**Background**

We build warehouse trucks and sell them through dealers. Their customers lose hours walking pallets from goods-in to storage. They want a low-lift pallet truck that a worker leads under a pallet by hand. It then drives off along a set route, puts the pallet down and returns alone. We expect to build 300 a year.

**Goals**

- Carry 1500 kg, centred 600 mm from the fork face, and up to 100 mm off centre.
- Take EN 13698 pallets: 800 x 1200 mm, openings 100 mm high, bottom boards 22 mm thick. Carry them at least 70 mm off the floor.
- Travel at 1.0 m/s on the level and climb short 5% ramps laden.
- Find its way without wires or rails in the floor.
- Work 2.5 hours on a charge. One person changes the battery without tools; it weighs at most 20 kg.

**Constraints**

- At most 1900 mm long with the hand control parked, 950 mm wide and 1700 mm high. Outer turning radius at most 1750 mm.
- At most 400 kg with battery, for customers' mezzanine floors.
- Dry indoor concrete floors.
- ISO 3691-4 when driving itself: it must stop for people in its path. A stop must also hold the forks where they are.
- Withstand 400 N on the hand control and on its anti-crush button, 1000 N downward on the middle of the front bumper, and 300 N forward at 1300 mm above the floor.
- Dealers' fitters must be able to change the drive wheel, the drive motor and the lift's wearing parts with ordinary hand tools.
- Works cost at most €9,000.

**Design reasoning**

**What the load does to the truck**

I put the origin on the floor under the steered wheel, with the forks pointing to the rear. The fork face is at 235 mm, so the load's centre is at 835 mm. With the forks down, the load rollers' common centre is at 1210 mm. The rollers then carry 1500 x 835/1210 = 1035 kg and the drive wheel 465 kg. About 250 kg of the truck's own weight also rests on the front. Ignoring the castors, the drive wheel sees some 715 kg, or 7 kN.

A pallet 100 mm off centre puts 0.5 + 100/370 = 77% of its weight on one fork, since the forks are 370 mm apart. The drive wheel is on the centre line and can't resist the tilt, so that side's rollers carry 1035/2 + 1500 x 100/370 = 920 kg. That case sizes the linkage.

**One wheel that drives and steers**

The 210 mm drive wheel sits on the centre line and steers 90° each way, so the truck can pivot about its rollers. Two sprung castors, 504 mm apart, steady the front.

I could stand the motor upright over the wheel. But it is 120 mm across, and the battery begins 13 mm behind the steering axis, so the battery would move back and lengthen the truck. It would also block the steering bore, which I want for cables. So the motor lies across above the wheel and drives through three spur stages: 49/17 x 55/17 x 60/17 = 32.9:1. At 3000 rpm the wheel turns at 91 rpm, which is 1.0 m/s.

With 2% rolling drag, the laden truck needs 1835 x 9.81 x 0.02 x 0.105 = 38 N m at the wheel, against 88 rated. A 5% ramp raises that to 132 N m, within the 200 peak but above the rating, so ramps must be short. The motor brake gives 8 x 32.9 = 263 N m, or 2.5 kN at the floor. That stops 1835 kg from 1 m/s in about 0.37 m on the level, or 0.57 m down a 5% ramp, plus the reaction time.

The gears are hobbed from 16MnCr5 and case hardened. When the brake stops the truck, the last pair carries 263/0.060 = 4.4 kN on 20 mm wide, module 2 teeth: about 360 MPa at the pinion's root. The main bearing, a 6206, is 14 mm from the wheel's centre plane and takes about 8 kN. The gear case is sand-cast iron, because a pattern suits 300 a year. It needs draft, and about 2 mm or more of stock on its machined faces.

The tread is flat over 78 mm, so turning the wheel on the spot takes about 0.6 x 7000 x 0.078/4 = 82 N m. A 40 N m servo gearmotor through 30 and 105 teeth gives 140 N m on the steering axis, which I rate at 130 after losses.

**Leading it by hand**

A tiller fixed to the drive unit is the simple answer, but it would have to stand on the steering axis, where it meets the battery, and it would swing round whenever the truck steered itself. Mine turns on its own bearing, 100 mm ahead of the steering axis, and steers by wire through a two-channel encoder. A gas spring stands it up when let go, and automatic driving is allowed only then.

**Raising the forks level**

A guided mast would need machined channels and rollers. Instead, a lever below and two links above carry the fork frame, and one upright 40 mm cylinder lifts it. The lever's cranks push a rod along each fork, which swings the roller arm down. The whole load rises 95 mm for 95 mm of stroke. With the moving frame that is about 15.7 kN, or 125 bar. The cylinder is rated at 18.2 kN and the relief valve opens at 160 bar.

Each roller arm carries about 5.5 kN at 135 mm and is pushed at 33 mm, so its rod sees 22 kN, or about 38 kN with the pallet off centre. The rod is 40 x 25 mm S355 flat, 896 mm between pins. As a plain bar it would buckle at 134 kN; I estimate 98 kN with its M16 ends. The 18 mm pins put 38,000/(18 x 20) = 106 MPa on the rod bushes, so these are greased ones rated at 140 MPa. The linkage's other bushes have lower pressures and run dry.

The links cost me something. They swing the fork frame's back wall 7.4 mm away from the body and back, which opens a slot for fingers. A sliding frame rides on the wall and covers it.

The forks are folded from 6 mm S355 with two 10 mm stiffeners each. Solid forks would eat into the 400 kg. Four 85 mm rollers in tandem pairs carry about 490 kg each at worst, against 600 rated. A skid in each fork's nose meets a pallet's bottom board before the rollers do.

**A frame that needs no big milling machine**

The drive frame is laser-cut plate and sawn bar, welded. The steering bearing and both pinions need accurate seats, but milling the whole weldment would be dear. I machine one 20 mm plate by itself and bolt it in on shims with six M10 screws. The wheel's load presses it up against two bearers. The cost aim decides this, and it also decides the hood: vacuum-formed ABS, because 300 a year would not repay an injection mould that size.

The bumper is a 28 mm tube on nine bent struts. Its section is some 25 times stiffer than a strut's, so it spreads a load on the middle over the three front ones. The middle one takes about 400 N, and 400 x 91/180 mm³ gives 200 MPa in S355.

**Seeing and stopping**

Stacked goods would hide markers on the walls, so a camera looks up at labels on the ceiling. It sits on an 80 mm post ahead of the fork face, where no load can cover it. A low safety scanner looks forward through the base, and a second scanner on the head's front is tilted to look ahead and down.

The safety relay has three paths: the main contactor, the brake, and the lowering valve with the pump relay. A stop therefore holds the forks too. The contact strip on the bumper is a last resort, since the tube behind it is rigid. Nothing watches the fork side, so the truck drives itself hood first only. Nor does anything watch its flanks, which sweep sideways when it pivots, or the pallet's edges when it sets one down by itself. Before release, safety sensors on the truck must watch both flanks, and others at each drop place every open edge of the pallet, since the load hides the far one from the truck. Both must stop these moves while someone is near, and they add to the works cost. Two things are still to be worked out. The flank sensors need a place from which they see past a pallet 100 mm off centre, which stands out 79 mm beyond the bumper. The drop places' sensors need a safe path to the safety relay, since the truck's radio ends at the computer, which is no safety part. The model still lacks both sets of sensors.

**Cables, assembly and service**

Motor and sensor cables pass down through the steering ring in free loops of 500 mm; full lock twists them 180° per metre. The pressure hose bends no tighter than 75 mm.

The frames are welded, coated and bushed first. Then come the bearing plate, steering with its controls, gearbox, wheel and castors. The cylinder and upper links go in next and the fork frame is pinned to them, followed by the power pack, the other electrics, tiller, shell, head, bumper, battery and hood.

With the truck lifted, the wheel comes off with five screws. The drive unit then drops out on four more, and its motor unbolts with the gearbox shut. The main linkage pins pass through plugged 32 mm ports in the base. Circlip pliers reach the upper front ones through the empty battery well.

**Check against the brief**

- 1500 kg, also 100 mm off centre: met by calculation for rods, rollers and cylinder; forks and welds are to be proved by test.
- Pallets: the lowered forks are 90 mm high and 540 mm over the outside, which fits the 100 mm openings lengthwise, where no bottom board lies across. Riding over the 22 mm boards is to be tested. From the pallet's long side, both rollers of a tandem, 110 mm apart, stand on the 145 mm middle board at once and lift the forks to 90 + 22 = 112 mm. That still passes under the deck boards, which lie 22 + 100 = 122 mm up on that side.
- Carried height: met lengthwise, 185 - 100 = 85 mm against 70. From the long side it is missed, 185 - 122 = 63 mm. The buyer must say whether that entry is needed; if so, the forks must rise at least 7 mm higher, which takes a cylinder with a longer stroke.
- Speed: met, 1.0 m/s. Ramp: torque is enough; motor heating to be tested.
- Navigation: needs nothing in the floor; accuracy to be tested.
- Battery: 14 kg against 20, held by one thumb screw: met. Running time: at about 375 W average, 80% of 1.44 kWh lasts 3 hours; to be tested.
- Size: met, 1695 x 842 x 1500 mm within 1900 x 950 x 1700.
- Turning radius: met, 1547 mm against 1750, with the forks down, the worse case.
- Mass: met, 335 kg against 400, still without the flank sensors.
- Dry floors: met with polyurethane tyres; the electrics are not sealed for washing.
- ISO 3691-4: not met while the flanks and the pallet's edges are unwatched; their cover, the rest and the stopping distance: to be tested. Forks held on a stop: met, through the relay's third path.
- Hand control: 400 N at 423 mm puts 92 MPa on the knuckle's stop slots, against 235 for S235. Sideways on the lowered tiller it puts 3.2 kN on a swivel stop and bends its S355 block to about 130 MPa, so the steel holds. The plastic grip is to be tested.
- Anti-crush button: two posts carry 400 N at about 5.5 MPa; the pad's 2.5 mm face is to be tested.
- Bumper: met, 200 MPa against a yield of 355.
- Head: 300 N bends the post to 13 MPa and its 8 mm flange to about 120, both of S235: met.
- Service with hand tools: met for wheel and motor, once the truck is lifted. Most linkage pins are pressed in under their heads, so driving them out by hand is to be tested.
- Works cost: not costed; before release it must be added up against €9,000, with the missing sensors. The separate bearing plate, sand castings and formed hood serve it.

The deck's edge is cut back where the lift lever's plate rises past it, which leaves 5 mm. Tucked about 1 mm under the skirt, that edge would leave under 3 mm, and welding could close that. The cut opens a slit 2 mm wide along the skirt's foot, too narrow for a finger.

design.py (build123d, millimetres) builds the pieces and their assembly, and ends with product, the parts list, where each made piece names the folder of its shop programs. Its other words: bodies: what moves as one, the first standing still; joins: how the copies of a body hold; joints: a tree, each at 0 in the pose drawn; stops: copies that meet at the end of a range; loops: pins that close a linkage; couples: gears, screws, belts and cables; followers: pushed along until they touch; rolls: how it runs on the floor; springs: their two ends; cables: drawn only; order: each copy with the way it comes from, and how far; show: about six seconds of the product at work; along: threaded on before the wire is fixed; carries: the load of its use; yearly: how many are made in a year; spec: the ratings, loads, sizes and flows of such a product; drives: what moves each axis; tools: tool points with their payload. Part 1 of 5:

FILE: design.py
"""Self-driving low-lift pallet truck for 1500 kg, drawn with its forks raised.

The origin is on the floor under the steering axis. The hood points to -y, the forks to +y.
"""

import functools
import math

from build123d import *


SIDES = (-1, 1)
PITCH = {3: 0.5, 4: 0.7, 5: 0.8, 6: 1.0, 8: 1.25, 10: 1.5, 12: 1.75, 16: 2.0}
CLEAR = {3: 3.4, 4: 4.5, 5: 5.5, 6: 6.6, 8: 9.0, 10: 11.0}
PIN_PLAY, SHAFT_PLAY = 0.04, 0.02
PRESS, LIGHT_PRESS, JOURNAL_FIT, SEAT_PLAY = 0.04, 0.02, 0.01, 0.01  # journals are k6, the seats of standing outer rings H7
DOWEL_PRESS, IRON_PRESS = 0.03, 0.01  # dowels in steel and aluminium, and in cast iron
G_QUARTER = (13.2, 1.337)  # ISO 228 G 1/4: diameter, pitch
EDGE_BREAK = 0.4  # every laser-cut blank is brushed on both faces, which breaks its edges so far; they are drawn square
CLINCH = {4: (5.4, 7.9), 5: (6.4, 8.7)}  # clinch nuts: hole, body

# Base, skirt and bumper
BASE_X, BASE_FRONT, BASE_REAR = 357, -200, 213
BASE_CHAMFER = ((BASE_X, -112), (228, BASE_FRONT))
BASE_T, BASE_BEND, BASE_Z = 10, 12, 40
DECK_Z, DECK_T = 168, 8
DECK_RELIEF_X = (211, 216)  # by the skirt's foot each deck's edge slants away from the lever's plate, which rises past it with 5 to spare
WING_Y, SKIRT_T, SKIRT_TOP = 62, 8, 281
NOSE_ROOT_X, NOSE_X = 212, 172
HOOP_X, HOOP_Y, HOOP_Z, HOOP_R = 402, -291, 55, 130
HOOP_D, HOOP_WALL, STRIP_T, HOOP_TAIL, HOOP_TUCK = 28, 2, 5, 80, 16
STRUT_W, STRUT_T, STRUT_BEND, STRUT_BOLT_Z = 30, 6, 10, 84
FRONT_STRUT_X, SIDE_STRUT_Y = (-150, 0, 150), (-50, 95)
SCANNER_Z, SCANNER_BACK_Y, SCANNER_BOLT_X, BRACKET_T = 123, -168, 16, 3
SCANNER_SCREWS = [(s * 73, z) for s in SIDES for z in (128, 151)]
EYE_SENSOR_Z, VALVE_PORT = 188, (-275, 230)
PIVOT_PORT = 32  # the reamer, the bushes and the pins of the lift's main pivot pass through the base wall

# Drive frame
FORK_X = 185  # centre of each fork, and of the column, lever and rod in line with it
COLUMN_T = 20
PLATE_Z, PLATE_T, PLATE_CLAMPS = 396, 20, [(s * x, y) for s in SIDES for x, y in ((145, -25), (100, 125))]
TOP_Z, TOP_T = 711, 10
BULKHEAD_T = 15
BEAM, BEAM_Z = 50, 220
STAY_X, STAY_T, STAY_BAR_Y, STAY_BAR_W, STAY_BAR_T = 104, 12, -145, 25, 20
# The bearing plate is machined by itself and bolted into the finished frame; its shims are picked so that the screws don't twist it.
BEARER, BEARER_Y, BEARER_SCREW_Y, STAY_SCREW_X, PLATE_SHIM = 30, (-20, 120), (30, 100), 80, 2
BEARER_X, BEARER_Z, STAY_TOP = FORK_X - (COLUMN_T + BEARER) / 2, PLATE_Z + PLATE_T + PLATE_SHIM, PLATE_Z - PLATE_SHIM - STAY_BAR_T
BEARER_SCREWS, STAY_SCREWS = [(s * BEARER_X, y) for s in SIDES for y in BEARER_SCREW_Y], [(s * STAY_SCREW_X, STAY_BAR_Y) for s in SIDES]
WELL_X, WELL_REAR, WELL_Z, WELL_T, WELL_FLOOR_T = 112, 123, 452, 3, 6
SOCKET_Y, SOCKET_BOLT_X, PLIER_HOLE = 70, 42, 44
HEAD_CABLE_Y, BULKHEAD_PORTS, PORT_D = 148, [(s * 142, 625) for s in SIDES], 26

# Covers
SHELL_T, SHELL_FRONT, SHELL_FOOT = 4, 75, 125
SHELL_GAP, SHELL_SLOT = 2, 14  # shims fill the gap to the base wall, and upright slots take up the frame's height
SHELL_X, SHELL_TOP = BASE_X + SHELL_GAP + SHELL_T, TOP_Z + SHELL_T
SHOULDER_Z, CROWN_X = 385, 208
SHELL_SCREWS = [(100, 145), (190, 145)]
PANEL_T = 3
HOOD_T, HOOD_Z, HOOD_FACE, HOOD_SCREW = 3.5, 283, 52, (326, 297)
HOOD_NOTCH_X, HOOD_NOTCH_Y, LEDGE_Z, LEDGE_SLOPE, COLLAR_GAP = 143, -28, 645, 2, 3
MODE_BUTTON = (81, -10)
STOP_BUTTON, SIDE_LAMP, LAMP_BOLT = (112, 635), (128, 493), 30
REFLECTOR, REFLECTOR_SIZE = (150, 306), (72, 40, 9)  # the right one matches the left
EYE_BOLT, KEEPER, KEEPER_T = (160, 199), (-103, 150), 3
HANDLE_Y, HANDLE_SCREW_X = 39, (85, 102)
BATTERY_LEAD = 18  # the tapered foot that finds the well

# Forks, for EN 13698 pallets; their heights are those of the lowered forks
LIFT = 95
FORK_FACE, FORK_L, FORK_W, FORK_H, FORK_TOP, FORK_T = 235, 1150, 170, 55, 90, 6
FORK_BEND, NOSE_STRAIGHT = 10, 20
WALL_T, WALL_TOP, WALL_X, WALL_KNEE, WALL_CROWN_X = 15, 600, FORK_X + FORK_W / 2 + 6, 420, 190
SLOT_GUARD_W, SLOT_GUARD_FOOT, SLOT_GAP, SLOT_PLAY, SLOT_TAB = 15, 60, 1, 0.5, (8, 290, 310)  # a tab is (reach, from, to)
RAIL_T, RAIL_Z, RAIL_LIP, RAIL_FOOT = 2, (190, 400), 13, 22
RAIL_X = WALL_X + SLOT_GUARD_W + 2 * SLOT_GAP
RAIL_SCREWS = [(RAIL_X + 14, z) for z in (RAIL_Z[0] + 25, RAIL_Z[1] - 25)]
WHEELBASE, ROLLER_D, ROLLER_W, TANDEM = 1210, 85, 70, 55
TANDEM_RANGE = [-56, 11]  # the arm's swing, and 11 degrees of rock each way, with the forks up or down
STIFFENER_X, STIFFENER_T, PAD_X = 40, 10, 90
SKID_L, SKID_T, SKID_Z = 57, 12, (26, 11)

# Lift linkage
LEVER_Y, LEVER_Z, LINK_RUN = 190, 84, 149
LEVER_CRANK, LEVER_CRANK_ANGLE, LEVER_TUBE_D, LEVER_AXLE_D, WELD_LAND = 40, -96, 45, 22, 8
ARM_Y, ARM_Z, ARM_L, ARM_CRANK, ARM_CRANK_ANGLE, ARM_TUBE_D = 1075, 41, 135, 33, 98, 32
LEVER_BUSH, ARM_BUSH, ROD_BUSH = (LEVER_AXLE_D, 25, 40), (20, 23, 30), (18, 20, 20)  # bore, outside, length
LUG_T, LUG_H, LUG_GAP = 12, 30, 22
UPPER_X, UPPER_Z, RIB_R = 148, 520, 26
RIB_T, BLOCK_T, CHEEK_T, TANDEM_T, SHIM_T, TANDEM_SHIM_T, END_PLAY = 15, 15, 12, 10, 1, 5, 0.5
ROD_W, ROD_H, ROD_TAP, ROD_SHIM = 40, 25, 32, 0.5  # a rod carries 22 kN, or 38 with the pallet 100 off centre, and buckles at 98
ROD_PIN, NIPPLE_SEAT = ROD_BUSH[0], 15.5
ROD_EYE_R, ROD_EYE_T, ROD_EYE_L, ROD_EYE_THREAD, ROD_EYE_REACH = 16, ROD_BUSH[2], 70, 44, 50
CYLINDER_CLOSED, CYLINDER_STROKE, CYLINDER_EYE, CYLINDER_PORTS, PORT_FACE = 275, 100, 25, (50, 174), 35
RAM_Y, RAM_BOSS, RAM_LUG_R, RAM_ROOT = 180, 14, 21, (85, 175)  # the ram's lugs root on the back wall so far under their pin
LIFT_SWITCH_X, LOW_SWITCH, LIFT_SWITCH_L, LIFT_SWITCH_GAP = 55, (115, 481), 75, 2
PACK, PACK_BOLTS = (-295, 142), [(-38, -48), (38, 48)]
HOSE_BEND = 75  # the least radius of an EN 857 1SC hose, DN 6

PIVOT = (LEVER_Y - LINK_RUN, LEVER_Z + LIFT / 2)
LEVER = (LEVER_Y, LEVER_Z + LIFT)
LINK_L, LINK_ANGLE = math.hypot(LINK_RUN, LIFT / 2), math.degrees(math.atan2(LIFT / 2, LINK_RUN))
ARM = (ARM_Y, ARM_Z + LIFT)
ARM_ANGLE = -math.degrees(math.asin((ARM[1] - ROLLER_D / 2) / ARM_L))
CLEVIS = LUG_GAP + 2 * LUG_T
LUG_X = (LUG_GAP + LUG_T) / 2
LEVER_HALF = FORK_X + CLEVIS / 2 + WELD_LAND
RIB_X = LEVER_HALF + END_PLAY + RIB_T / 2
BLOCK_X = FORK_W / 2 - FORK_T - BLOCK_T / 2
ARM_HALF = BLOCK_X - BLOCK_T / 2 - END_PLAY
TANDEM_HALF = ROLLER_W / 2 + SHIM_T + TANDEM_T
BULKHEAD_Y = PIVOT[0] - LUG_H
CYLINDER_Z = BEAM_Z + BEAM + LUG_H
CYLINDER_OPEN = CYLINDER_CLOSED + CYLINDER_STROKE
CYLINDER_LEAN = math.degrees(math.asin((LEVER_Y - RAM_Y) / CYLINDER_OPEN))
RAM_Z = CYLINDER_Z + CYLINDER_OPEN * math.cos(math.radians(CYLINDER_LEAN))
RAM_TRAVEL = CYLINDER_OPEN - math.hypot(LEVER_Y - RAM_Y, RAM_Z - LIFT - CYLINDER_Z)
CYLINDER_CLEVIS = CLEVIS + CYLINDER_EYE - COLUMN_T
RAM_CLEVIS = CYLINDER_CLEVIS + 2 * RAM_BOSS

# Drive unit
# Its frame has z along the axle and x upward. A stage is (module, pinion teeth, wheel teeth).
WHEEL_D, WHEEL_W, WHEEL_PCD, WHEEL_WEB = 210, 94, 70, (-32, -18)
STAGE_1, STAGE_2, STAGE_3 = (1.25, 17, 49), (1.5, 17, 55), (2, 17, 60)
BACKLASH = 0.12
SECOND_X = STAGE_3[0] * (STAGE_3[1] + STAGE_3[2]) / 2
FIRST_X = SECOND_X + STAGE_2[0] * (STAGE_2[1] + STAGE_2[2]) / 2
MOTOR_X = FIRST_X + STAGE_1[0] * (STAGE_1[1] + STAGE_1[2]) / 2
CASE_NOSE, MOTOR_FACE, CASE_BACK, CASE_FLOOR, CASE_FACE, COVER_FACE = -4, 48, 50, 66, 108, 116
CASE_TOP, PRONG_T, PRONG_TIP, PRONG_SEAT = 249, 22, -42, 38
CASE_HALF, GUSSET_T, GUSSET_FOOT = 102, 14, 100
CASE_BOLTS = [(s * 69, z) for s in SIDES for z in (-28, 25)]
CASE_DOWELS = [(s * 69, 0) for s in SIDES]
CASE_DOWEL, COVER_DOWEL, DOWEL_SLIP = 8, 6, 0.5  # the second dowel of each pair lies in a slot, so much longer each way along their line
ANVIL_HOLE, ANVIL_FACING, ANVIL_X = 16, 22, (SECOND_X, FIRST_X)  # the press's anvil reaches each countershaft through the case's back
END_CAP_L, END_CAP_PROUD = 4, 1  # end caps then shut these holes
RIM_R = (72, 55)  # the cover's screws, round the wheel shaft and round the motor
CAST_STOCK, CAST_DRAFT, SPOT_FACE = 2.5, 1.5, 1.5
MAIN_BEARING_Z, SEAL_Z, MOTOR_PILOT, MOTOR_TAIL, BRAKE_PCD = 6, -3, 40, -105, 90
MOTOR_FLANGE, MOTOR_TAP = (38, 68, 6), 12  # half its height, half its width, its thickness
MOTOR_BOLTS = [(k * 30, s * 60) for k in SIDES for s in SIDES]
GEAR_Z = {1: (68, 81), 2: (90, 106), 3: (68, 88)}
GEAR_SEATS, GEAR_PRESS = {1: 20, 2: 25, 3: 28}, {1: PRESS, 2: LIGHT_PRESS, 3: PRESS}
SEAT_END, SEAT_LEAD = {2: 100, 3: 88}, 0.1  # beyond its seat a shaft is so much thinner: the gear slides there, and finds its key before it is tight
KEYS, KEY_Z = {1: (6, 12), 2: (8, 14), 3: (8, 28)}, {1: 73.5, 2: 98, 3: 84}  # DIN 6885: width, length; and each key's middle
FINAL_HUB_D, FINAL_HUB_Z, SLEEVE_LAND, TAIL_RING = 48, 100, 29.8, (25, 35, 2)
SPEED_Z, SPEED_FLAT, SPEED_FLAT_L, SPEED_GAP, SPEED_L = 80, 76, 80, 1, 35  # two sensors count the final gear's teeth for the safety relay
RELEASE_Z, RELEASE_ANGLE, RELEASE_SWING = 34, 210, 8  # the brake's hand lever points forward and up
PLUGS = [(MOTOR_X + 22, 0), (-52, 0)]
BEARINGS = {6002: (15, 32, 9, 20.4), 6004: (20, 42, 12, 27), 6204: (20, 47, 14, 28.6), 6205: (25, 52, 15, 33.6), 6206: (30, 62, 16, 40)}
CASE_SEATS, COVER_SEATS = [[(0, size), (SECOND_X, 6004), (FIRST_X, 6002)] for size in (6206, 6205)]
SEAL_D, SEAL_LAND, SEAT_LIP, FACING_D = 52, 35, 8, 100
COVER_SHIM, SHAFT_FLOAT, PLUG_RING = 0.5, 0.1, 1  # the shims are picked to leave each shaft its float

# Steering
RING_M, RING_TEETH, PINION_TEETH, SENSOR_TEETH = 2, 105, 30, 21
RING_Z, RING_T, RING_HUB, PINION_T = WHEEL_D / 2 + CASE_TOP, 20, 3, 18
PINION_BORE, PINION_HUB_D, PINION_H, PINION_Z, PINION_SHOULDER = 16, 32, 34, RING_Z + 3, 20
PINION_RECESS, PINION_WASHER = (24, 5.5), (5.5, 22, 2)  # the end washer and its screw lie inside the pinion
SENSOR_HUB, SENSOR_T = (8, 24, 8, 4), 10  # bore, outside, height, set screw
SLEW = dict(bore=80, outer=165, width=22, pitch=124, roller=8.8, count=10, inner_pcd=97, outer_pcd=148, screw=5, head=9.5, sink=5.4)
SLEW_Z, SLEW_SEAT, SLEW_TURN = RING_Z + RING_T + RING_HUB, SLEW["outer"] + 0.04, 18
STEER_PILOT, SENSOR_PILOT, SENSOR_FLAT = 60, 36, 0.5
PINION_ANGLE, SENSOR_ANGLE, STEER_MOTOR_PCD, SENSOR_PCD = 225, 315, 78, 52
STOP_R, STOP_ANGLES, STOP_PIN = 94, (13, 167), (12, 40)
RING_PIN_R, RING_PIN_PRESS, LIMIT_R = 90, 0.01, 92  # the ring's pin is a light fit under the teeth and stands on the gear case
LIMIT_ANGLES, LIMIT_Z, LIMIT_L = (4, 176), RING_Z + STOP_PIN[1] + 1.5, 45  # the switches sense the ring's pin just past 90 degrees, before the stops

# Castors
CASTOR_X, CASTOR_Y, CASTOR_PCD, CASTOR_D, CASTOR_W, CASTOR_TRAIL = 252, -71, 56, 74, 30, 25
STEM_Z, STEM_COLLAR, HOUSING_FLANGE, CASTOR_TRAVEL = 94, 6, 10, (-4, 16)
STEM_FLATS, HOUSING_SPIGOT = 46, 30
CASTOR_SPRING = dict(wire=5, outer=46, coils=3.5, free=64)
SPRING_Z = (STEM_Z + STEM_COLLAR, DECK_Z - DECK_T - HOUSING_FLANGE)

# Tiller. Its frame starts on the hinge, with y along the arm and z toward the front.
TILLER_Y, HINGE_Z, TILLER_LEAN, TILLER_DROP = -100, 743, 16, 68
SHELF_Z, SHELF_T, ENCODER_BOLT = 610, 12, (54, 22)
SWIVEL_STOP_R, SWIVEL_PIN, SWIVEL_PIN_OUT, SWIVEL_BLOCK = 53, (8, 24), 6, 12
DETENT_R, DETENT_PIN, DIMPLE_ANGLE = 55, 6, 118
SWIVEL = dict(bore=35, outer=95, width=15, pitch=66, roller=6, count=8, inner_pcd=45, outer_pcd=83, screw=4, head=8, sink=4.4)
FOOT_Z = SHELF_Z + SHELF_T + SWIVEL["width"]
FOOT_D, FOOT_H, FOOT_FLOOR, FOOT_SLOT, FOOT_FLATS, FOOT_FLAT_Z, FOOT_SET_X = 124, 122, 33, 80, 110, 43, 46
TUBE_W, TUBE_H, TUBE_T, TUBE_OFFSET, TUBE_ENDS, KNUCKLE_T = 70, 40, 2, 18, (38, 383), 4
SLEEVE_D, KNUCKLE_R, KNUCKLE_SCREWS, GUARD_W, GUARD_T = 25, 33, [(s * 21, 20) for s in SIDES], 54, 2
ANCHOR_R, ANCHOR_ANGLE, ANCHOR_SLOT, ANCHOR_D, GAS_TOP = 23, 112, (40, 126), 10, 185
HINGE_STOP_ANGLE, HINGE_STOP_L = 240, 24
CAM_R, CAM_GAP, SWITCH_ANGLE, SWITCH_W, SWITCH_L = 42, 0.8, 182, 8, 24
BRAKE_ZONE, UPRIGHT_ZONE = 14, 7  # led by hand, the truck brakes within the first angle of either stop; it drives itself only within the second of upright
GRIP_Y, GRIP_HALF, GRIP_WALL, GRIP_DRAFT, LOOP_D, LOOP_END = 273, 30, 3, 3, 29, 93
THUMB_Y, THUMB_X, THUMB_GAP, NECK_TOP, PAD_Y, KEY_Y, LAMP_Y = 150, 48, 0.5, 190, 165, 22, 48
THROTTLE_AXLE, THROTTLE_SPIGOT, ROTOR_D, ROTOR_FLAT, THROTTLE_NECK = 12, 10, 18, 8, 22
GRIP_BOLTS = [(s * 24, y) for y in (12, 98) for s in SIDES]
GRIP_SCREWS = [(s * x, y) for x, y in ((76, -2), (70, 92)) for s in SIDES]
GRIP_BUTTONS = [(s * 62, y) for y in (34, 62) for s in SIDES]  # raise and lower, and the horn under each thumb
LOOP_LINE = [(80, 0), (194, 16), (203, 94), (110, THUMB_Y)]
LOOP_SCREWS = [(s * (a[0] + f * (b[0] - a[0])), a[1] + f * (b[1] - a[1])) for a, b, f in zip(LOOP_LINE[1:], LOOP_LINE[2:], (0.5, 0.65)) for s in SIDES]
GRIP_GATE, GATE_RIB = (60, -18.5), 2.8  # each half is gated on the end of a rib inside it, where the stub meets nothing
LOOP_SEAT = 6  # the loops' screws are sunk into the rear half
COVER_H, COVER_WALL = 24, 2.5

# Post and navigation head
POST_Y, POST_D, POST_WALL, POST_FLANGE_T = 170, 80, 3, 8
POST_BOLTS = [(s * 56, POST_Y + y) for s in SIDES for y in (-28, 28)]
HEAD_X, HEAD_FRONT, HEAD_REAR, HEAD_Z, HEAD_H, HEAD_T, HEAD_FLOOR_T, LID_T = 84, 82, 222, 1217, 218, 2, 5, 4
HEAD_SCREWS, HEAD_PORT_Y = [(HEAD_FRONT + 15, z) for z in (23, 170)], 153
CAP_W, CAP_L, CAP_R, CAP_H, CAP_T, CAP_DROP, CAP_POST = 226, 176, 46, 64, 3, 2, 55
CAP_Y = FORK_FACE - CAP_L / 2  # nothing of the head stands over the load
CAP_EYE, CAP_POSTS = 46, [(s * 42, y) for s in SIDES for y in (-36, 36)]
CAMERA_BOLT_X, COMPUTER_FACE, COMPUTER_D, AERIAL = 27, 174, 44, (61, 150)
COMPUTER_BOLTS = [(s * 55, COMPUTER_FACE + COMPUTER_D / 2) for s in SIDES]
SERVICE_LEAD, CAMERA_LEAD, GROMMET_D = (-52, 148), (0, -38), 12
KEYPAD, KEY_PITCH, READER, READER_BOLT = (152, 92), 25, (184, 46), 24
LIDAR_Z, LIDAR_REACH, LIDAR_TILT, LIDAR_W = 178, 40, 20, 56
LIDAR_SCREWS, LIDAR_PLATE_SCREWS = [(s * 15, -14) for s in SIDES], [(s * 44, -8) for s in SIDES]
LIDAR_SLOT, LIDAR_SPARES = 48, [(s * 34, z) for s in SIDES for z in (-35, 21)]

# Electrics
CONTROL_T, CONTROL_SCREWS = 6, [(s * 127, z) for s in SIDES for z in (475, 592)]
CONTROL_Y = BULKHEAD_Y - BULKHEAD_T - CONTROL_T
# A module is (centre, turn, length, width, height); it has a screw near each end of its length.
INVERTER, STEER_DRIVE = ((60, 533), 90, 140, 105, 50), ((-62, 571), 0, 110, 62, 35)
SAFETY_RELAY, HORN = ((92, 666), 0, 90, 45, 36), ((-92, 666), 0, 76, 48, 28)
CONTACTOR, FUSE, CONVERTER = ((268, 118), 90, 74, 50, 72), ((327, 120), 90, 80, 32, 38), ((295, 187), 0, 100, 44, 32)
MODULE_EAR, MODULE_BASE, MODULE_LEDGE = 6, 3, 12
BOARD, BOARD_SIZE, BOARD_T, BOARD_POST = (-62, 499), (112, 70), 1.6, 8
BOARD_HOLES = [(s * 51, y) for s in SIDES for y in (-30, 30)]
BOARD_PLUGS = {"horn": (-41.5, 29), "computer": (-30, 29), "tiller": (-7.5, 29), "drives": (15, 29), "safety": (34, 29), "supply": (38, -28),
               **{name: (12 * k - 36, -29) for k, name in enumerate(("valve", "pump", "lift switch", "left lamp", "right lamp", "eye"))}}


# ---------------------------------------------------------------- sketches and features

def polar(radius, angle, centre=(0, 0)):
    return (centre[0] + radius * math.cos(math.radians(angle)), centre[1] + radius * math.sin(math.radians(angle)))


def ring(pcd, count, start=0, centre=(0, 0)):
    return [polar(pcd / 2, start + 360 * k / count, centre) for k in range(count)]


def mirrored(half):
    """A whole outline from the corners of its right half, listed upward."""
    return half + [(-p[0], *p[1:]) for p in half[::-1] if p[0]]


def inset(corners, d, closed=True):
    """Corners (x, y, radius) moved by d to the left of their line."""
    moved = []
    for k, b in enumerate(corners):
        a, c = corners[k - 1], corners[(k + 1) % len(corners)]
        u, v = (Vector(*b[:2]) - Vector(*a[:2])).normalized(), (Vector(*c[:2]) - Vector(*b[:2])).normalized()
        if not closed:
            u, v = (v if k == 0 else u), (u if k == len(corners) - 1 else v)
        shift = Vector(-u.Y - v.Y, u.X + v.X) * (d / (1 + u.dot(v)))
        radius = b[2] - math.copysign(1, u.cross(v).Z) * d if len(b) > 2 and b[2] else 0
        moved.append((b[0] + shift.X, b[1] + shift.Y, radius))
    return moved


def outline(corners):
    """A face from corners (x, y) or (x, y, radius)."""
    area = sum(a[0] * b[1] - a[1] * b[0] for a, b in zip(corners, corners[1:] + corners[:1]))
    with BuildSketch() as sketch:
        Polygon(*[p[:2] for p in corners[:: 1 if area > 0 else -1]], align=None)
        for p in corners:
            if len(p) > 2 and p[2]:
                fillet(sketch.vertices().sort_by_distance((p[0], p[1], 0))[0], p[2])
    return sketch.sketch.face()


def oblong(x0, x1, y0, y1, radius=0):
    return outline([(x0, y0, radius), (x1, y0, radius), (x1, y1, radius), (x0, y1, radius)])


def band(corners, thickness):
    """The section of a bent sheet that lies to the left of a line of corners."""
    return outline(corners + inset(corners, thickness, closed=False)[::-1])


def hull(*circles):
    """The taut outline round circles (x, y, radius), listed anticlockwise."""
    normals = [math.degrees(math.atan2(b[1] - a[1], b[0] - a[0]) - math.acos((a[2] - b[2]) / math.dist(a[:2], b[:2])))
               for a, b in zip(circles, circles[1:] + circles[:1])]
    edges = []
    for k, c in enumerate(circles):
        start, after = normals[k - 1], circles[(k + 1) % len(circles)]
        sweep_angle = (normals[k] - start) % 360
        edges.append(Edge.make_three_point_arc(*[polar(c[2], start + sweep_angle * f, c) for f in (0, 0.5, 1)]))
        edges.append(Edge.make_line(polar(c[2], normals[k], c), polar(after[2], normals[k], after)))
    return Face(Wire(edges))


def disc(d, centre=(0, 0)):
    return Pos(*centre) * Face(Wire.make_circle(d / 2))


def dowel_slot(d, dowels):
    """Round the second of two dowels, along the line from the first."""
    along = (Vector(*dowels[1]) - Vector(*dowels[0])).normalized() * DOWEL_SLIP
    return hull(*[(dowels[1][0] + s * along.X, dowels[1][1] + s * along.Y, d / 2) for s in SIDES])


def hexagon(flats):
    return outline(ring(flats / math.cos(math.radians(30)), 6))


def teeth(module, count):
    """Involute teeth of 20 degrees, the first one on +x."""
    pitch = module * count / 2
    base, tip, root = pitch * math.cos(math.radians(20)), pitch + module, pitch - 1.25 * module
    involute = lambda r: math.sqrt(max(r * r - base * base, 0)) / base - math.acos(min(base / r, 1))
    half = lambda r: math.degrees((math.pi * module - 2 * BACKLASH) / (4 * pitch) + involute(pitch) - involute(r))
    low = max(base, root)
    radii, edges = [low + (tip - low) * f for f in (0, 0.15, 0.4, 0.7, 1)], []
    for k in range(count):
        mid, step = 360 * k / count, 360 / count
        edges += [Edge.make_spline([Vector(*polar(r, mid + s * half(r))) for r in radii]) for s in SIDES]
        edges += [Edge.make_line(polar(root, mid + s * half(low)), polar(low, mid + s * half(low))) for s in SIDES if low > root]
        edges.append(Edge.make_three_point_arc(*[polar(tip, mid + s * half(tip)) for s in (-1, 0, 1)]))
        edges.append(Edge.make_three_point_arc(*[polar(root, mid + a) for a in (half(low), step / 2, step - half(low))]))
    return Face(Wire(edges))


def pad(face, z0, z1, plane=Plane.XY, taper=0):
    """Adds a face, extruded from z0 to z1 along the plane's normal."""
    return extrude(plane.offset(z0) * face, abs(z1 - z0), dir=plane.z_dir * (z1 - z0), taper=taper)


def pocket(face, z0, z1, plane=Plane.XY, taper=0):
    return extrude(plane.offset(z0) * face, abs(z1 - z0), dir=plane.z_dir * (z1 - z0), taper=taper, mode=Mode.SUBTRACT)


def turned(profile, mode=Mode.ADD):
    """Revolves corners (radius, z) about z."""
    return revolve(Plane.XZ * outline(profile), Axis.Z, mode=mode)


def holes(d, centres, z0=-2000, z1=2000, plane=Plane.XY):
    with Locations(*[plane.location * Pos(*c, (z0 + z1) / 2) for c in centres]):
        Cylinder(d / 2, abs(z1 - z0), mode=Mode.SUBTRACT)


def blind_taps(d, centres, face, end, plane=Plane.XY):
    """Threads from face to end, drilled three pitches deeper."""
    holes(d, centres, face, end, plane)
    holes(d - PITCH[d], centres, face, end + math.copysign(3 * PITCH[d], end - face), plane)


def cored_holes(d, centres, mouth, end):
    """Moulded holes, d across at the mouth."""
    for centre in centres:
        pocket(disc(d, centre), mouth, end, taper=0.55)


def bearing_seat(d, x, mouth, floor, lead=0.5):
    """A bore along z at x, with a lead-in at its mouth."""
    inward = math.copysign(lead, floor - mouth)
    section = outline([(0, mouth), (d / 2 + lead, mouth), (d / 2, mouth + inward), (d / 2, floor), (0, floor)])
    revolve(Pos(x, 0) * (Plane.XZ * section), Axis((x, 0, 0), (0, 0, 1)), mode=Mode.SUBTRACT)


def bushing(bore, outer, z0, z1, lead=0.5):
    """The profile of a ring with a lead-in on each edge."""
    a, b = bore / 2, outer / 2
    return [(a + lead, z0), (b - lead, z0), (b, z0 + lead), (b, z1 - lead), (b - lead, z1), (a + lead, z1), (a, z1 - lead), (a, z0 + lead)]


def edges_between(part, tool):
    """The edges where the faces that a tool has left on a part meet its other faces."""
    skin = tool.shell()
    edges = [e for f in part.faces() if skin.distance_to(f.position_at(0.5, 0.5)) < 1e-3 for e in f.edges()]
    return [e for e in edges if sum(e.is_same(other) for other in edges) == 1]


# ---------------------------------------------------------------- places

def facing(origin, z_dir, x_dir=None):
    return Location(Plane(origin=origin, z_dir=z_dir, x_dir=x_dir or ((1, 0, 0) if abs(z_dir[0]) < 1e-6 else (0, 1, 0))))


def across(x, centre=(0, 0), angle=0):
    """For a piece drawn in side view: its z runs across the truck, its x rises by angle from +y."""
    return facing((x, *centre), (1, 0, 0), (0, *polar(1, angle)))


def upright(y, centre=(0, 0)):
    """For a piece drawn in front view: its z points to the front."""
    return facing((centre[0], y, centre[1]), (0, -1, 0))


def on_shoulder(side, y, z):
    """On the sloping side of the body shell, with z outward."""
    run, rise = SHELL_X - CROWN_X, SHELL_TOP - SHOULDER_Z
    return facing((side * (SHELL_X - run * (z - SHOULDER_Z) / rise), y, z), (side * rise, 0, run))


def spread(place, centres, z=0, flip=False):
    return [place * Pos(*c, z) * Rot(180 * flip, 0, 0) for c in centres]


def module_screws(module):
    centre, turn, length = module[:3]
    return [polar(s * (length / 2 - MODULE_EAR), turn, centre) for s in SIDES]


def meshing(angle, count):
    """The place of a pinion that meshes with the steering ring at that angle."""
    turn = angle + 180 + (angle * RING_TEETH + 180) / count
    return Pos(*polar(RING_M * (RING_TEETH + count) / 2, angle)) * Rot(0, 0, turn)


def on_base(origin, outward):
    """On the outside of the base wall, with z outward and y up."""
    return facing((*origin, 0), (*outward, 0), (-outward[1], outward[0], 0))


LEVER_PIN = polar(LEVER_CRANK, LINK_ANGLE + LEVER_CRANK_ANGLE, LEVER)
ARM_PIN = polar(ARM_CRANK, ARM_ANGLE + ARM_CRANK_ANGLE, ARM)
BOGIE = polar(ARM_L, ARM_ANGLE, ARM)
ROD_L = math.dist(LEVER_PIN, ARM_PIN) - 2 * ROD_EYE_REACH
ROD_ANGLE = math.degrees(math.atan2(ARM_PIN[1] - LEVER_PIN[1], ARM_PIN[0] - LEVER_PIN[0]))
UPPER_PIVOT, UPPER_END = (PIVOT[0], UPPER_Z), (LEVER_Y, UPPER_Z + LIFT / 2)
ROLLERS = [(s * FORK_X, (BOGIE[0] + k * TANDEM, BOGIE[1])) for s in SIDES for k in SIDES]
ANCHOR, HINGE_STOP = polar(ANCHOR_R, ANCHOR_ANGLE), polar(ANCHOR_R, HINGE_STOP_ANGLE)
LIMITS = [polar(LIMIT_R, a) for a in LIMIT_ANGLES]

GEARBOX = facing((0, 0, WHEEL_D / 2), (1, 0, 0), (0, 0, 1))
TILLER = Pos(0, TILLER_Y, HINGE_Z) * Rot(90 + TILLER_LEAN, 0, 0)
GRIP = TILLER * Pos(0, GRIP_Y, TUBE_OFFSET)
MODE_AT = Pos(0, TILLER_Y, LEDGE_Z) * Rot(LEDGE_SLOPE, 0, 0) * Pos(*MODE_BUTTON)
PINION_AT, SENSOR_AT = meshing(PINION_ANGLE, PINION_TEETH), meshing(SENSOR_ANGLE, SENSOR_TEETH)
PINION_XY, SENSOR_XY = tuple(PINION_AT.position)[:2], tuple(SENSOR_AT.position)[:2]

CHAMFER_OUT = Vector(BASE_CHAMFER[0][1] - BASE_CHAMFER[1][1], BASE_CHAMFER[1][0] - BASE_CHAMFER[0][0]).normalized()
HOOP_CENTRE = Vector(HOOP_X - HOOP_R, HOOP_Y + HOOP_R)
CHAMFER_GAP = (Vector(*BASE_CHAMFER[1]) - HOOP_CENTRE).dot(CHAMFER_OUT)
CHAMFER_FOOT = HOOP_CENTRE + CHAMFER_OUT * CHAMFER_GAP
FRONT_STRUTS = [on_base((x, BASE_FRONT), (0, -1)) for x in FRONT_STRUT_X]
CORNER_STRUTS = [on_base((s * CHAMFER_FOOT.X, CHAMFER_FOOT.Y), (s * CHAMFER_OUT.X, CHAMFER_OUT.Y)) for s in SIDES]
SIDE_STRUTS = [on_base((s * BASE_X, y), (s, 0)) for s in SIDES for y in SIDE_STRUT_Y]
STRUTS = FRONT_STRUTS + CORNER_STRUTS + SIDE_STRUTS
BASE_LINE = [(-BASE_X, BASE_REAR), *[(s * x, y, BASE_BEND + BASE_T) for s in SIDES for x, y in BASE_CHAMFER[::-s]], (BASE_X, BASE_REAR)]
SHELL_LINE = mirrored([(SHELL_X, SHELL_FOOT), (SHELL_X, SHOULDER_Z, 30), (CROWN_X, SHELL_TOP, 30)])
RIM_SCREWS = [*[polar(RIM_R[0], a) for a in (100, 150, 210, 260)], *[polar(RIM_R[1], a, (MOTOR_X, 0)) for a in (-80, -28, 28, 80)],
              *[(MOTOR_X / 2, s * (sum(RIM_R) / 2 + 0.3)) for s in SIDES]]
RIM_DOWELS = [polar(RIM_R[0], 180), polar(RIM_R[1], 0, (MOTOR_X, 0))]
RIM_JACKS = [polar(RIM_R[0], 125), polar(RIM_R[1], -54, (MOTOR_X, 0))]
MOTOR_SCREWS = [(MOTOR_X + x, y) for x, y in MOTOR_BOLTS]
SLEW_SCREWS = ring(SLEW["outer_pcd"], SLEW["count"], SLEW_TURN)


# ---------------------------------------------------------------- drive frame

def make_base_wall():
    with BuildPart() as wall:
        pad(band(BASE_LINE, BASE_T), BASE_Z, DECK_Z)
        pocket(oblong(-46, 46, SCANNER_Z - 26, SCANNER_Z + 26, 5), 0, 300, Plane.XZ)  # the low scanner's window
        holes(CLEAR[5], SCANNER_SCREWS, 0, 300, Plane.XZ)
        for place in STRUTS:
            holes(8, [(0, STRUT_BOLT_Z)], -BASE_T - 1, 1, Plane(place))
        holes(6, SHELL_SCREWS, plane=Plane.YZ)
        holes(PIVOT_PORT, [PIVOT], plane=Plane.YZ)
    return wall.part


def deck_outline(side):
    outer = inset(BASE_LINE, BASE_T, closed=False)[3:]
    inner = [(240, BASE_REAR), (240, WING_Y + SKIRT_T), (DECK_RELIEF_X[1], WING_Y + SKIRT_T), (DECK_RELIEF_X[0], 45), (201, 45), (172, -140), (122, outer[0][1])]
    return outline([(side * p[0], *p[1:]) for p in outer + inner])


def make_left_deck():
    with BuildPart() as deck:
        pad(deck_outline(-1), -DECK_T, 0)
        holes(HOUSING_SPIGOT + 0.5, [(-CASTOR_X, CASTOR_Y)])
        holes(CLEAR[8], ring(CASTOR_PCD, 6, 0, (-CASTOR_X, CASTOR_Y)))
        holes(84, [PACK])  # the oil tank hangs through
        holes(CLEAR[10], [(PACK[0] + x, PACK[1] + y) for x, y in PACK_BOLTS])
    return deck.part


def make_right_deck():
    with BuildPart() as deck:
        pad(deck_outline(1), -DECK_T, 0)
        holes(HOUSING_SPIGOT + 0.5, [(CASTOR_X, CASTOR_Y)])
        holes(CLEAR[8], ring(CASTOR_PCD, 6, 0, (CASTOR_X, CASTOR_Y)))
        holes(4, [c for module in (CONTACTOR, FUSE, CONVERTER) for c in module_screws(module)])
    return deck.part


def make_skirt():
    half = [(NOSE_X, BASE_FRONT, 72), (NOSE_ROOT_X, WING_Y, 10), (BASE_X, WING_Y)]
    with BuildPart() as skirt:
        pad(band([(-p[0], *p[1:]) for p in half[::-1]] + half, SKIRT_T), DECK_Z, SKIRT_TOP)
        for s in SIDES:  # tabs for the hood
            pad(outline([(s * 270, SKIRT_TOP), (s * 345, SKIRT_TOP), (s * 345, 315, 6), (s * 270, 315, 6)]), -WING_Y - SKIRT_T, -WING_Y, Plane.XZ)
        holes(6, [(s * HOOD_SCREW[0], HOOD_SCREW[1]) for s in SIDES], plane=Plane.XZ)
        holes(22.5, [(0, EYE_SENSOR_Z), VALVE_PORT], plane=Plane.XZ)  # the sensor; a service hole before the lowering valve
    return skirt.part


def make_column():
    top, nose = TOP_Z - TOP_T, LEVER_Y + BEAM / 2
    with BuildPart() as column:
        pad(outline([(PIVOT[0], PIVOT[1] - 22), (110, PIVOT[1] - 22, 20), (140, 170, 20), (140, BEAM_Z - 4, 10), (nose, BEAM_Z - 4, 3),
                     (nose, BEAM_Z + BEAM + 4, 3), (140, 310, 20), (140, 640, 20), (162, 662, 20), (162, top), (85, top), (85, 460, 20),
                     (50, 425, 20), (50, PIVOT[1] + 40, 15), (PIVOT[0], PIVOT[1] + 22)]), -COLUMN_T / 2, COLUMN_T / 2)
        pad(disc(44, PIVOT), -COLUMN_T / 2, COLUMN_T / 2)
        holes(23, [PIVOT])
        holes(12, [LOW_SWITCH])
    return column.part


def make_wing_tie():
    with BuildPart() as tie:
        pad(outline([(0, 205), (60, 205), (60, SKIRT_TOP - 8), (0, SKIRT_TOP - 8)]), -SKIRT_T / 2, SKIRT_T / 2)
    return tie.part


def make_front_stay():
    foot = BASE_FRONT + SKIRT_T
    with BuildPart() as stay:
        pad(outline([(foot, 190), (foot + 14, 190), (-150, 270, 30), (STAY_BAR_Y + 10, STAY_TOP), (STAY_BAR_Y - 10, STAY_TOP), (foot, SKIRT_TOP - 8)]),
            -STAY_T / 2, STAY_T / 2)
    return stay.part


def make_stay_bar():
    with BuildPart() as bar:
        Box(2 * STAY_X + STAY_T + 8, STAY_BAR_W, STAY_BAR_T)
        holes(CLEAR[10], [(x, 0) for x, _ in STAY_SCREWS])
    return bar.part


def make_bearer():
    """It is welded along a column and carries a foot of the bulkhead. The wheel's load presses the bearing plate up against it."""
    with BuildPart() as bearer:
        pad(oblong(-BEARER / 2, BEARER / 2, *BEARER_Y), -BEARER / 2, BEARER / 2)
        holes(10, [(0, y) for y in BEARER_SCREW_Y])
    return bearer.part


def make_bearing_plate():
    edge = FORK_X - COLUMN_T / 2 - 2
    with BuildPart() as plate:
        pad(outline(mirrored([(120, -160, 10), (150, -110, 20), (edge, 30, 20), (edge, 150, 5)])), 0, PLATE_T)
        holes(134, [(0, 0)])
        holes(SLEW_SEAT, [(0, 0)], 0, SLEW_Z + SLEW["width"] - PLATE_Z)
        holes(SLEW["screw"], SLEW_SCREWS)
        holes(STEER_PILOT, [PINION_XY])
        holes(5, ring(STEER_MOTOR_PCD, 4, 45, PINION_XY))
        holes(SENSOR_PILOT, [SENSOR_XY])
        holes(4, ring(SENSOR_PCD, 2, 45, SENSOR_XY))
        holes(STOP_PIN[0] - DOWEL_PRESS, [polar(STOP_R, a) for a in STOP_ANGLES])
        holes(8, LIMITS)
        holes(CLEAR[10], BEARER_SCREWS)
        holes(10, STAY_SCREWS)
        holes(CLEAR[6], PLATE_CLAMPS)  # they hold it on the mill, then take cable ties
    return plate.part


def make_bulkhead():
    foot, toe, top = BEARER_Z + BEARER, BEARER_X - BEARER / 2 + 4, TOP_Z - TOP_T
    with BuildPart() as bulkhead:
        pad(outline(mirrored([(80, foot - 8), (80, foot + 8, 6), (toe, foot + 8, 6), (toe, foot), (174, foot), (174, 560), (156, top)])), 0, BULKHEAD_T)
        holes(PORT_D, BULKHEAD_PORTS)
        holes(6, CONTROL_SCREWS)
        holes(4, module_screws(SAFETY_RELAY) + module_screws(HORN))
    return bulkhead.part


def make_battery_well():
    x, y = WELL_X + WELL_T, WELL_REAR + WELL_T
    with BuildPart() as well:
        pad(band(mirrored([(x, BULKHEAD_Y), (x, y, 2 * WELL_T)]), WELL_T), WELL_Z, TOP_Z - TOP_T)
        holes(PLIER_HOLE, [UPPER_PIVOT], plane=Plane.YZ)  # circlip pliers reach the links' pins through here
    return well.part


def make_well_floor():
    with BuildPart() as floor:
        pad(oblong(-WELL_X - 7, WELL_X + 7, BULKHEAD_Y, WELL_REAR + 8), -WELL_FLOOR_T, 0)
        pocket(oblong(-31, 31, SOCKET_Y - 16, SOCKET_Y + 16, 3), -WELL_FLOOR_T, 0)
        holes(5, [(s * SOCKET_BOLT_X, SOCKET_Y) for s in SIDES])
    return floor.part


def make_top_plate():
    tongue = HOOD_NOTCH_X - 3
    with BuildPart() as plate:
        pad(outline(mirrored([(tongue, HOOD_NOTCH_Y + 3, 20), (tongue, 80, 5), (188, 80, 3), (188, BASE_REAR, 3)])), -TOP_T, 0)
        pocket(oblong(-WELL_X, WELL_X, BULKHEAD_Y, WELL_REAR, WELL_T), -TOP_T, 0)
        holes(PORT_D, [(0, HEAD_CABLE_Y)])
        holes(8, POST_BOLTS + [(s * EYE_BOLT[0], EYE_BOLT[1]) for s in SIDES])
        holes(6, [KEEPER])
    return plate.part


def make_tiller_shelf():
    root = BULKHEAD_Y - BULKHEAD_T - TILLER_Y
    with BuildPart() as shelf:
        pad(outline(mirrored([(63, 0, 2), (63, root)])), 0, SHELF_T)
        pad(disc(102), 0, SHELF_T)
        holes(72, [(0, 0)])
        holes(SWIVEL["screw"], ring(SWIVEL["outer_pcd"], SWIVEL["count"]) + [(s * ENCODER_BOLT[0], ENCODER_BOLT[1]) for s in SIDES])
        holes(12, [(0, DETENT_R)])
    return shelf.part


def make_swivel_block():
    """The pin under the tiller's foot meets one at each end of the swivel."""
    with BuildPart() as block:
        Box(SWIVEL_BLOCK, SWIVEL_BLOCK, SWIVEL["width"])
    return block.part


def make_cross_beam():
    with BuildPart() as beam:
        Box(2 * FORK_X - COLUMN_T, BEAM, BEAM)
        holes(12, [(LIFT_SWITCH_X, 0)])
    return beam.part


def make_lug():
    """Its foot lies on -x."""
    with BuildPart() as lug:
        pad(outline([(-LUG_H, -23), (0, -21), (0, 21), (-LUG_H, 23)]), -LUG_T / 2, LUG_T / 2)
        pad(disc(42), -LUG_T / 2, LUG_T / 2)
        holes(20, [(0, 0)])
    return lug.part


# ---------------------------------------------------------------- covers and bumper

def make_body_shell():
    with BuildPart() as shell:
        pad(band(SHELL_LINE, SHELL_T), -BASE_REAR, -SHELL_FRONT, Plane.XZ)
        pocket(oblong(-WELL_X - 1, WELL_X + 1, 0, WELL_REAR + 1, 4), TOP_Z - 1, SHELL_TOP + 1)
        holes(PORT_D + 6, [(0, HEAD_CABLE_Y)])
        holes(CLEAR[8], POST_BOLTS + [(s * EYE_BOLT[0], EYE_BOLT[1]) for s in SIDES])
        holes(CLEAR[6], [KEEPER])
        for y, z in SHELL_SCREWS:
            reach = (SHELL_SLOT - CLEAR[6]) / 2
            pocket(hull(*[(y, z + s * reach, CLEAR[6] / 2) for s in SIDES]), -SHELL_X, SHELL_X, Plane.YZ)
        for s in SIDES:
            holes(22.3, [(0, 0)], -10, 1, Plane(on_shoulder(s, *STOP_BUTTON)))
            holes(CLEAR[4], [(k * LAMP_BOLT, 0) for k in SIDES], -10, 1, Plane(on_shoulder(s, *SIDE_LAMP)))
            holes(12, [(0, 0)], -10, 1, Plane(on_shoulder(s, *SIDE_LAMP)))
    return shell.part


def make_rear_panel():
    """Open where the fork frame's ribs and lugs rise; the back wall covers the opening at every height"""
    with BuildPart() as panel:
        pad(outline(mirrored([(180, WALL_TOP - 4, 8), (180, 420, 8), (240, 370, 8), (240, DECK_Z + 2), (SHELL_X, DECK_Z + 2), *SHELL_LINE[1:3]])), 0, PANEL_T)
        holes(4, [(s * x, z) for s in SIDES for x, z in RAIL_SCREWS])
    return panel.part


def make_slot_guard():
    """The links swing the back wall 7.4 away from the rear panel and back. This frame stays on the panel, rides up and down on the wall,
    and shuts the slot between the two against fingers"""
    x, (reach, low, high) = WALL_X + SLOT_GAP, SLOT_TAB
    with BuildPart() as guard:
        pad(band(mirrored([(x, SLOT_GUARD_FOOT), (x, WALL_KNEE, 40), (WALL_CROWN_X + SLOT_GAP, WALL_TOP, 25)]), -SLOT_GUARD_W), 0, WALL_T)
        for s in SIDES:  # the wall draws it down by these tabs
            pad(outline([(s * x, low), (s * (x - reach), low, 2), (s * (x - reach), high, 2), (s * x, high)]), 0, WALL_T)
    return guard.part


def make_guard_rail():
    """Its foot lies on y = 0, and the slot guard slides along x = 0"""
    deep, half = WALL_T + 2 * SLOT_PLAY, (RAIL_Z[1] - RAIL_Z[0]) / 2
    with BuildPart() as rail:
        pad(band([(-RAIL_LIP, deep), (0, deep, RAIL_T), (0, 0, 2 * RAIL_T), (RAIL_FOOT, 0)], RAIL_T), -half, half)
        holes(CLEAR[4], [(x - RAIL_X, z - sum(RAIL_Z) / 2) for x, z in RAIL_SCREWS], plane=Plane.XZ)
    return rail.part

@functools.cache
def hood_form(d):
    """The hood's solid form, d under its outer face; it runs on past the trim lines."""
    plans = {250: [(0, -208, 900), (174, -201, 55), (210, HOOD_FACE, 25)], 740: [(0, -128, 900), (134, -120, 34), (192, HOOD_FACE, 50)]}
    edge = mirrored([(SHELL_X - 3, 200), (SHELL_X - 3, SHOULDER_Z, 90), (CROWN_X - 2, SHELL_TOP, 32)])
    drafted = lambda y: outline(inset(edge, d + (SHELL_FRONT - y) * math.tan(math.radians(2))))
    on_rim = lambda p: p.Z > 252 and p.Y < 60 and drafted(p.Y).outer_wire().distance_to((p.X, p.Z, 0)) < 0.05
    with BuildPart() as recess:
        pad(outline(inset(mirrored([(130, -260), (104, -52, 42)]), -d)), LEDGE_Z - d, LEDGE_Z + 120)
        fillet([e for e in recess.edges().group_by(Axis.Z)[0] if e.center().Y > -250], 14 + d)
    recess = recess.part.rotate(Axis((0, TILLER_Y, LEDGE_Z), (1, 0, 0)), LEDGE_SLOPE)
    with BuildPart() as chin:
        turned([(0, 484 + d), (122 - d, 484 + d, 60 - d), (110 - d, 665), (0, 665)])
    chin = Pos(0, -70) * chin.part
    with BuildPart() as form:
        loft([Plane.XY.offset(z) * outline(inset(mirrored(half + [(420, HOOD_FACE), (420, 140)]), d)) for z, half in plans.items()], ruled=True)
        loft([Plane.XZ.offset(-y) * drafted(y) for y in (120, -230)], ruled=True, mode=Mode.INTERSECT)
        fillet([e for e in form.edges() if on_rim(e @ 0.5)], 14 - d)
        add(chin)
        add(recess, mode=Mode.SUBTRACT)
        fillet([e for e in edges_between(form.part, chin) if (e @ 0.5).Z < LEDGE_Z - 10], 12 + d)
        fillet(edges_between(form.part, recess), 8 - d)
        for s in SIDES:  # the sunk lip along the foot of each wing
            steps = [(HOOD_FACE - 0.5, 232, 352), (WING_Y - HOOD_T, 247, 337)]
            loft([Plane.XZ.offset(-y - d) * oblong(s * (x - d / 4.5), s * 440, 200, z + d / 4.5) for y, x, z in steps], ruled=True, mode=Mode.SUBTRACT)
        fillet([e for e in form.edges() if abs(e.center().X) > 340 and abs(e.center().Y - d - WING_Y + HOOD_T) < 0.01 and e.length > 50], 5 - d)
    return form.part


def hood_opening():
    """Corners of the cut round the battery and the tiller's foot."""
    r = FOOT_D / 2 + COLLAR_GAP
    return mirrored([(r, TILLER_Y - r, r - 0.5), (r, HOOD_NOTCH_Y), (HOOD_NOTCH_X, HOOD_NOTCH_Y, 23), (HOOD_NOTCH_X, SHELL_FRONT + 20)])


def make_hood():
    with BuildPart() as hood:
        add(hood_form(0))
        add(hood_form(HOOD_T), mode=Mode.SUBTRACT)
        extrude(Plane.XY.offset(HOOD_Z) * oblong(-450, 450, -300, SHELL_FRONT - 0.5), 500, mode=Mode.INTERSECT)
        pocket(outline(hood_opening()), LEDGE_Z - 15, SHELL_TOP + 5)
        holes(7, [(s * HOOD_SCREW[0], HOOD_SCREW[1]) for s in SIDES], plane=Plane.XZ)
        holes(16.5, [(0, 0)], -10, 1, Plane(MODE_AT))
    return hood.part


def make_battery_keeper():
    with BuildPart() as keeper:
        pad(oblong(-10, 10, -42, 10, 6), 0, KEEPER_T)
        holes(CLEAR[6], [(0, 0)])
    return keeper.part


HOOP_CORNER = (HOOP_X, BASE_REAR - HOOP_TAIL * math.cos(math.radians(HOOP_TUCK)))
HOOP_END = polar(HOOP_TAIL, 90 + HOOP_TUCK, HOOP_CORNER)
HOOP_ENDS = [facing((s * HOOP_END[0], HOOP_END[1], 0), (*polar(1, 90 + s * HOOP_TUCK), 0), (0, 0, 1)) for s in SIDES]


def hoop_path():
    with BuildLine() as path:
        FilletPolyline(*mirrored([HOOP_END, HOOP_CORNER, (HOOP_X, HOOP_Y)])[::-1], radius=HOOP_R)
    return path.wire()


def make_bumper_hoop():
    with BuildPart() as hoop:
        sweep(HOOP_ENDS[0] * (disc(HOOP_D) - disc(HOOP_D - 2 * HOOP_WALL)), hoop_path())
    return hoop.part


def bumper_strut(reach):
    """Drawn on the base wall: z outward, y up."""
    low = HOOP_Z - STRUT_T / 2
    with BuildPart() as strut:
        pad(band([(STRUT_BOLT_Z + 11, 0), (low, 0, STRUT_BEND + STRUT_T), (low, reach)], -STRUT_T), -STRUT_W / 2, STRUT_W / 2, Plane.YZ)
        holes(CLEAR[8], [(0, STRUT_BOLT_Z)])
    return strut.part


def make_front_strut():
    return bumper_strut(BASE_FRONT - HOOP_Y - HOOP_D / 2)


def make_corner_strut():
    return bumper_strut(math.sqrt((HOOP_R - HOOP_D / 2) ** 2 - (STRUT_W / 2) ** 2) - CHAMFER_GAP)


def make_side_strut():
    return bumper_strut(HOOP_X - HOOP_D / 2 - BASE_X)


def make_scanner_bracket():
    """Behind the base wall"""
    wall, back = BASE_FRONT + BASE_T, SCANNER_BACK_Y
    with BuildPart() as bracket:
        pad(band(mirrored([(84, wall), (44, wall, 2 * BRACKET_T), (44, back, BRACKET_T)]), -BRACKET_T), SCANNER_Z - 14, DECK_Z - DECK_T - 1)
        holes(CLINCH[5][0], SCANNER_SCREWS, plane=Plane.XZ)
        holes(CLEAR[5], [(s * SCANNER_BOLT_X, SCANNER_Z) for s in SIDES], plane=Plane.XZ)
        holes(12, [(0, SCANNER_Z + 12)], plane=Plane.XZ)
    return bracket.part


# ---------------------------------------------------------------- fork frame and linkage

FORK_TIP = FORK_FACE + FORK_L - FORK_W / 2
FLANGE_END = FORK_TIP - NOSE_STRAIGHT
SKID_Y = FORK_TIP + math.sqrt((FORK_W / 2 - FORK_T) ** 2 - (SKID_T / 2) ** 2)


def make_fork():
    half, low, flat = FORK_W / 2, FORK_TOP - FORK_H, FORK_W / 2 - FORK_BEND - FORK_T
    with BuildPart() as fork:
        pad(band(mirrored([(half, low), (half, FORK_TOP, FORK_BEND + FORK_T)]), FORK_T), -FLANGE_END, -FORK_FACE, Plane.XZ)
        tip = mirrored([(flat, FLANGE_END), (flat, FLANGE_END + FORK_T), (half, FLANGE_END + FORK_T), (half, FORK_TIP)])
        pad(outline(tip) + (disc(FORK_W, (0, FORK_TIP)) & oblong(-half, half, FORK_TIP, FORK_TIP + half)), FORK_TOP - FORK_T, FORK_TOP)
        pocket(oblong(-53, 53, WHEELBASE - 90, WHEELBASE + 110, 20), 0, FORK_TOP)  # the tandem rocks in this window
        pocket(oblong(-29, 29, ARM_Y - 120, ARM_Y + 30, 10), 0, FORK_TOP)  # room for the rod's end
        holes(32, [(ARM_Y, ARM_Z - 4)], plane=Plane.YZ)
        holes(32, [(ARM_Y, ARM_Z)], plane=Plane.YZ)
    return fork.part


def make_fork_nose():
    r = FORK_W / 2
    with BuildPart() as nose:
        pad((disc(FORK_W) - disc(FORK_W - 2 * FORK_T)) & oblong(-r, r, 0, r), -42, 0)
        for s in SIDES:
            pad(oblong(s * (r - FORK_T), s * r, -NOSE_STRAIGHT, 0), -42, 0)
    return nose.part


def make_fork_stiffener():
    """It is welded to the back wall too, and is as deep as the fork's flanges."""
    deep = FORK_H - FORK_T
    with BuildPart() as bar:
        pad(outline([(0, 0), (0, -deep), (635, -deep), (735, -16), (735, 0)]), -STIFFENER_T / 2, STIFFENER_T / 2)
    return bar.part


def make_entry_skid():
    """It rides up a pallet's bottom board ahead of the rollers, and halves their step"""
    tip, heel = [z - FORK_TOP + FORK_T for z in SKID_Z]
    with BuildPart() as skid:
        pad(outline([(0, 0), (0, tip, 5), (8 - SKID_L, heel, 6), (-SKID_L, heel + 12), (-SKID_L, 0)]), -SKID_T / 2, SKID_T / 2)
    return skid.part


def make_pivot_block():
    """It reaches no lower than the arm's tube, and slopes both ways."""
    low = -ARM_TUBE_D / 2
    with BuildPart() as block:
        pad(outline(mirrored([(14, low, 12), (40, -4, 3), (40, 31, 3)])), -BLOCK_T / 2, BLOCK_T / 2)
        holes(20, [(0, 0)])
    return block.part


def make_back_wall():
    low, (reach, first, last) = FORK_TOP - FORK_H, SLOT_TAB
    with BuildPart() as wall:
        pad(outline(mirrored([(FORK_X - 25, low), (FORK_X - 25, 68, 8), (FORK_X + 25, 68, 8), (FORK_X + 25, low), (WALL_X, low, 3),
                              (WALL_X, WALL_KNEE, 40), (WALL_CROWN_X, WALL_TOP, 25)])), 0, WALL_T)
        for s in SIDES:
            pocket(oblong(s * (WALL_X - reach), s * (WALL_X + reach), first - SLOT_GAP, last + SLOT_GAP, 3), 0, WALL_T)
    return wall.part


def make_wall_rib():
    foot = FORK_FACE - WALL_T - LEVER_Y
    with BuildPart() as rib:
        pad(outline([(0, -RIB_R), (foot, -RIB_R), (foot, 176), (foot - 10, 176), (-RIB_R, 0)]), -RIB_T / 2, RIB_T / 2)
        pad(disc(2 * RIB_R), -RIB_T / 2, RIB_T / 2)
        holes(LEVER_AXLE_D, [(0, 0)])
        holes(6, [(0, 0)], 0, RIB_R, Plane.XZ)
    return rib.part


def make_ram_lug():
    """It roots below the rear panel's edge and rises inside the shell, so that nothing lifts past an opening."""
    foot, (top, low), r = FORK_FACE - WALL_T - RAM_Y, RAM_ROOT, RAM_LUG_R
    with BuildPart() as lug:
        pad(outline([(foot, -low), (foot, -top), (r, -top, 8), (r, 0), (-r, 0), (-r, -top - 10, 30), (foot - 15, -low)]), -LUG_T / 2, LUG_T / 2)
        pad(disc(2 * r), -LUG_T / 2, LUG_T / 2)
        holes(20, [(0, 0)])
        holes(6, [(0, 0)], -r, 0, Plane.YZ)
    return lug.part


def make_ram_boss():
    return spacer(20, 30, RAM_BOSS)


def make_stop_pad():
    with BuildPart() as block:
        pad(outline([(0, 0), (0, 45), (-8, 45), (-25, 12), (-25, 0)]), -LUG_T / 2, LUG_T / 2)
    return block.part


def bushed_tube(outer, half, bore, seat, depth):
    """A tube with a seat for a bush in each end."""
    end = [(bore / 2, half - depth - 0.3 * (seat - bore)), (seat / 2, half - depth), (seat / 2, half - 0.5), (seat / 2 + 0.5, half), (outer / 2 - 0.5, half), (outer / 2, half - 0.5)]
    with BuildPart() as tube:
        turned(end + [(r, -z) for r, z in end[::-1]])
    return tube.part


def make_lever_tube():
    return bushed_tube(LEVER_TUBE_D, LEVER_HALF, 23, *LEVER_BUSH[1:])


def make_lever_plate():
    """It is welded to the tube on the face that looks away from the rod's eye."""
    crank = polar(LEVER_CRANK, LEVER_CRANK_ANGLE)
    with BuildPart() as plate:
        pad(hull((-LINK_L, 0, 20), (*crank, 17), (0, 0, 28)), -LUG_T / 2, LUG_T / 2)
        holes(LEVER_TUBE_D + 0.3, [(0, 0)])
        holes(20, [(-LINK_L, 0)])
        holes(ROD_PIN, [crank])
    return plate.part


def make_upper_link():
    with BuildPart() as link:
        pad(hull((0, 0, 20), (LINK_L, 0, 20)), -COLUMN_T / 2, COLUMN_T / 2)
        holes(23, [(0, 0), (LINK_L, 0)])
    return link.part


def make_push_rod():
    with BuildPart() as rod:
        pad(oblong(-ROD_W / 2, ROD_W / 2, -ROD_H / 2, ROD_H / 2), 0, ROD_L)
        blind_taps(16, [(0, 0)], 0, ROD_TAP)
        blind_taps(16, [(0, 0)], ROD_L, ROD_L - ROD_TAP)
    return rod.part
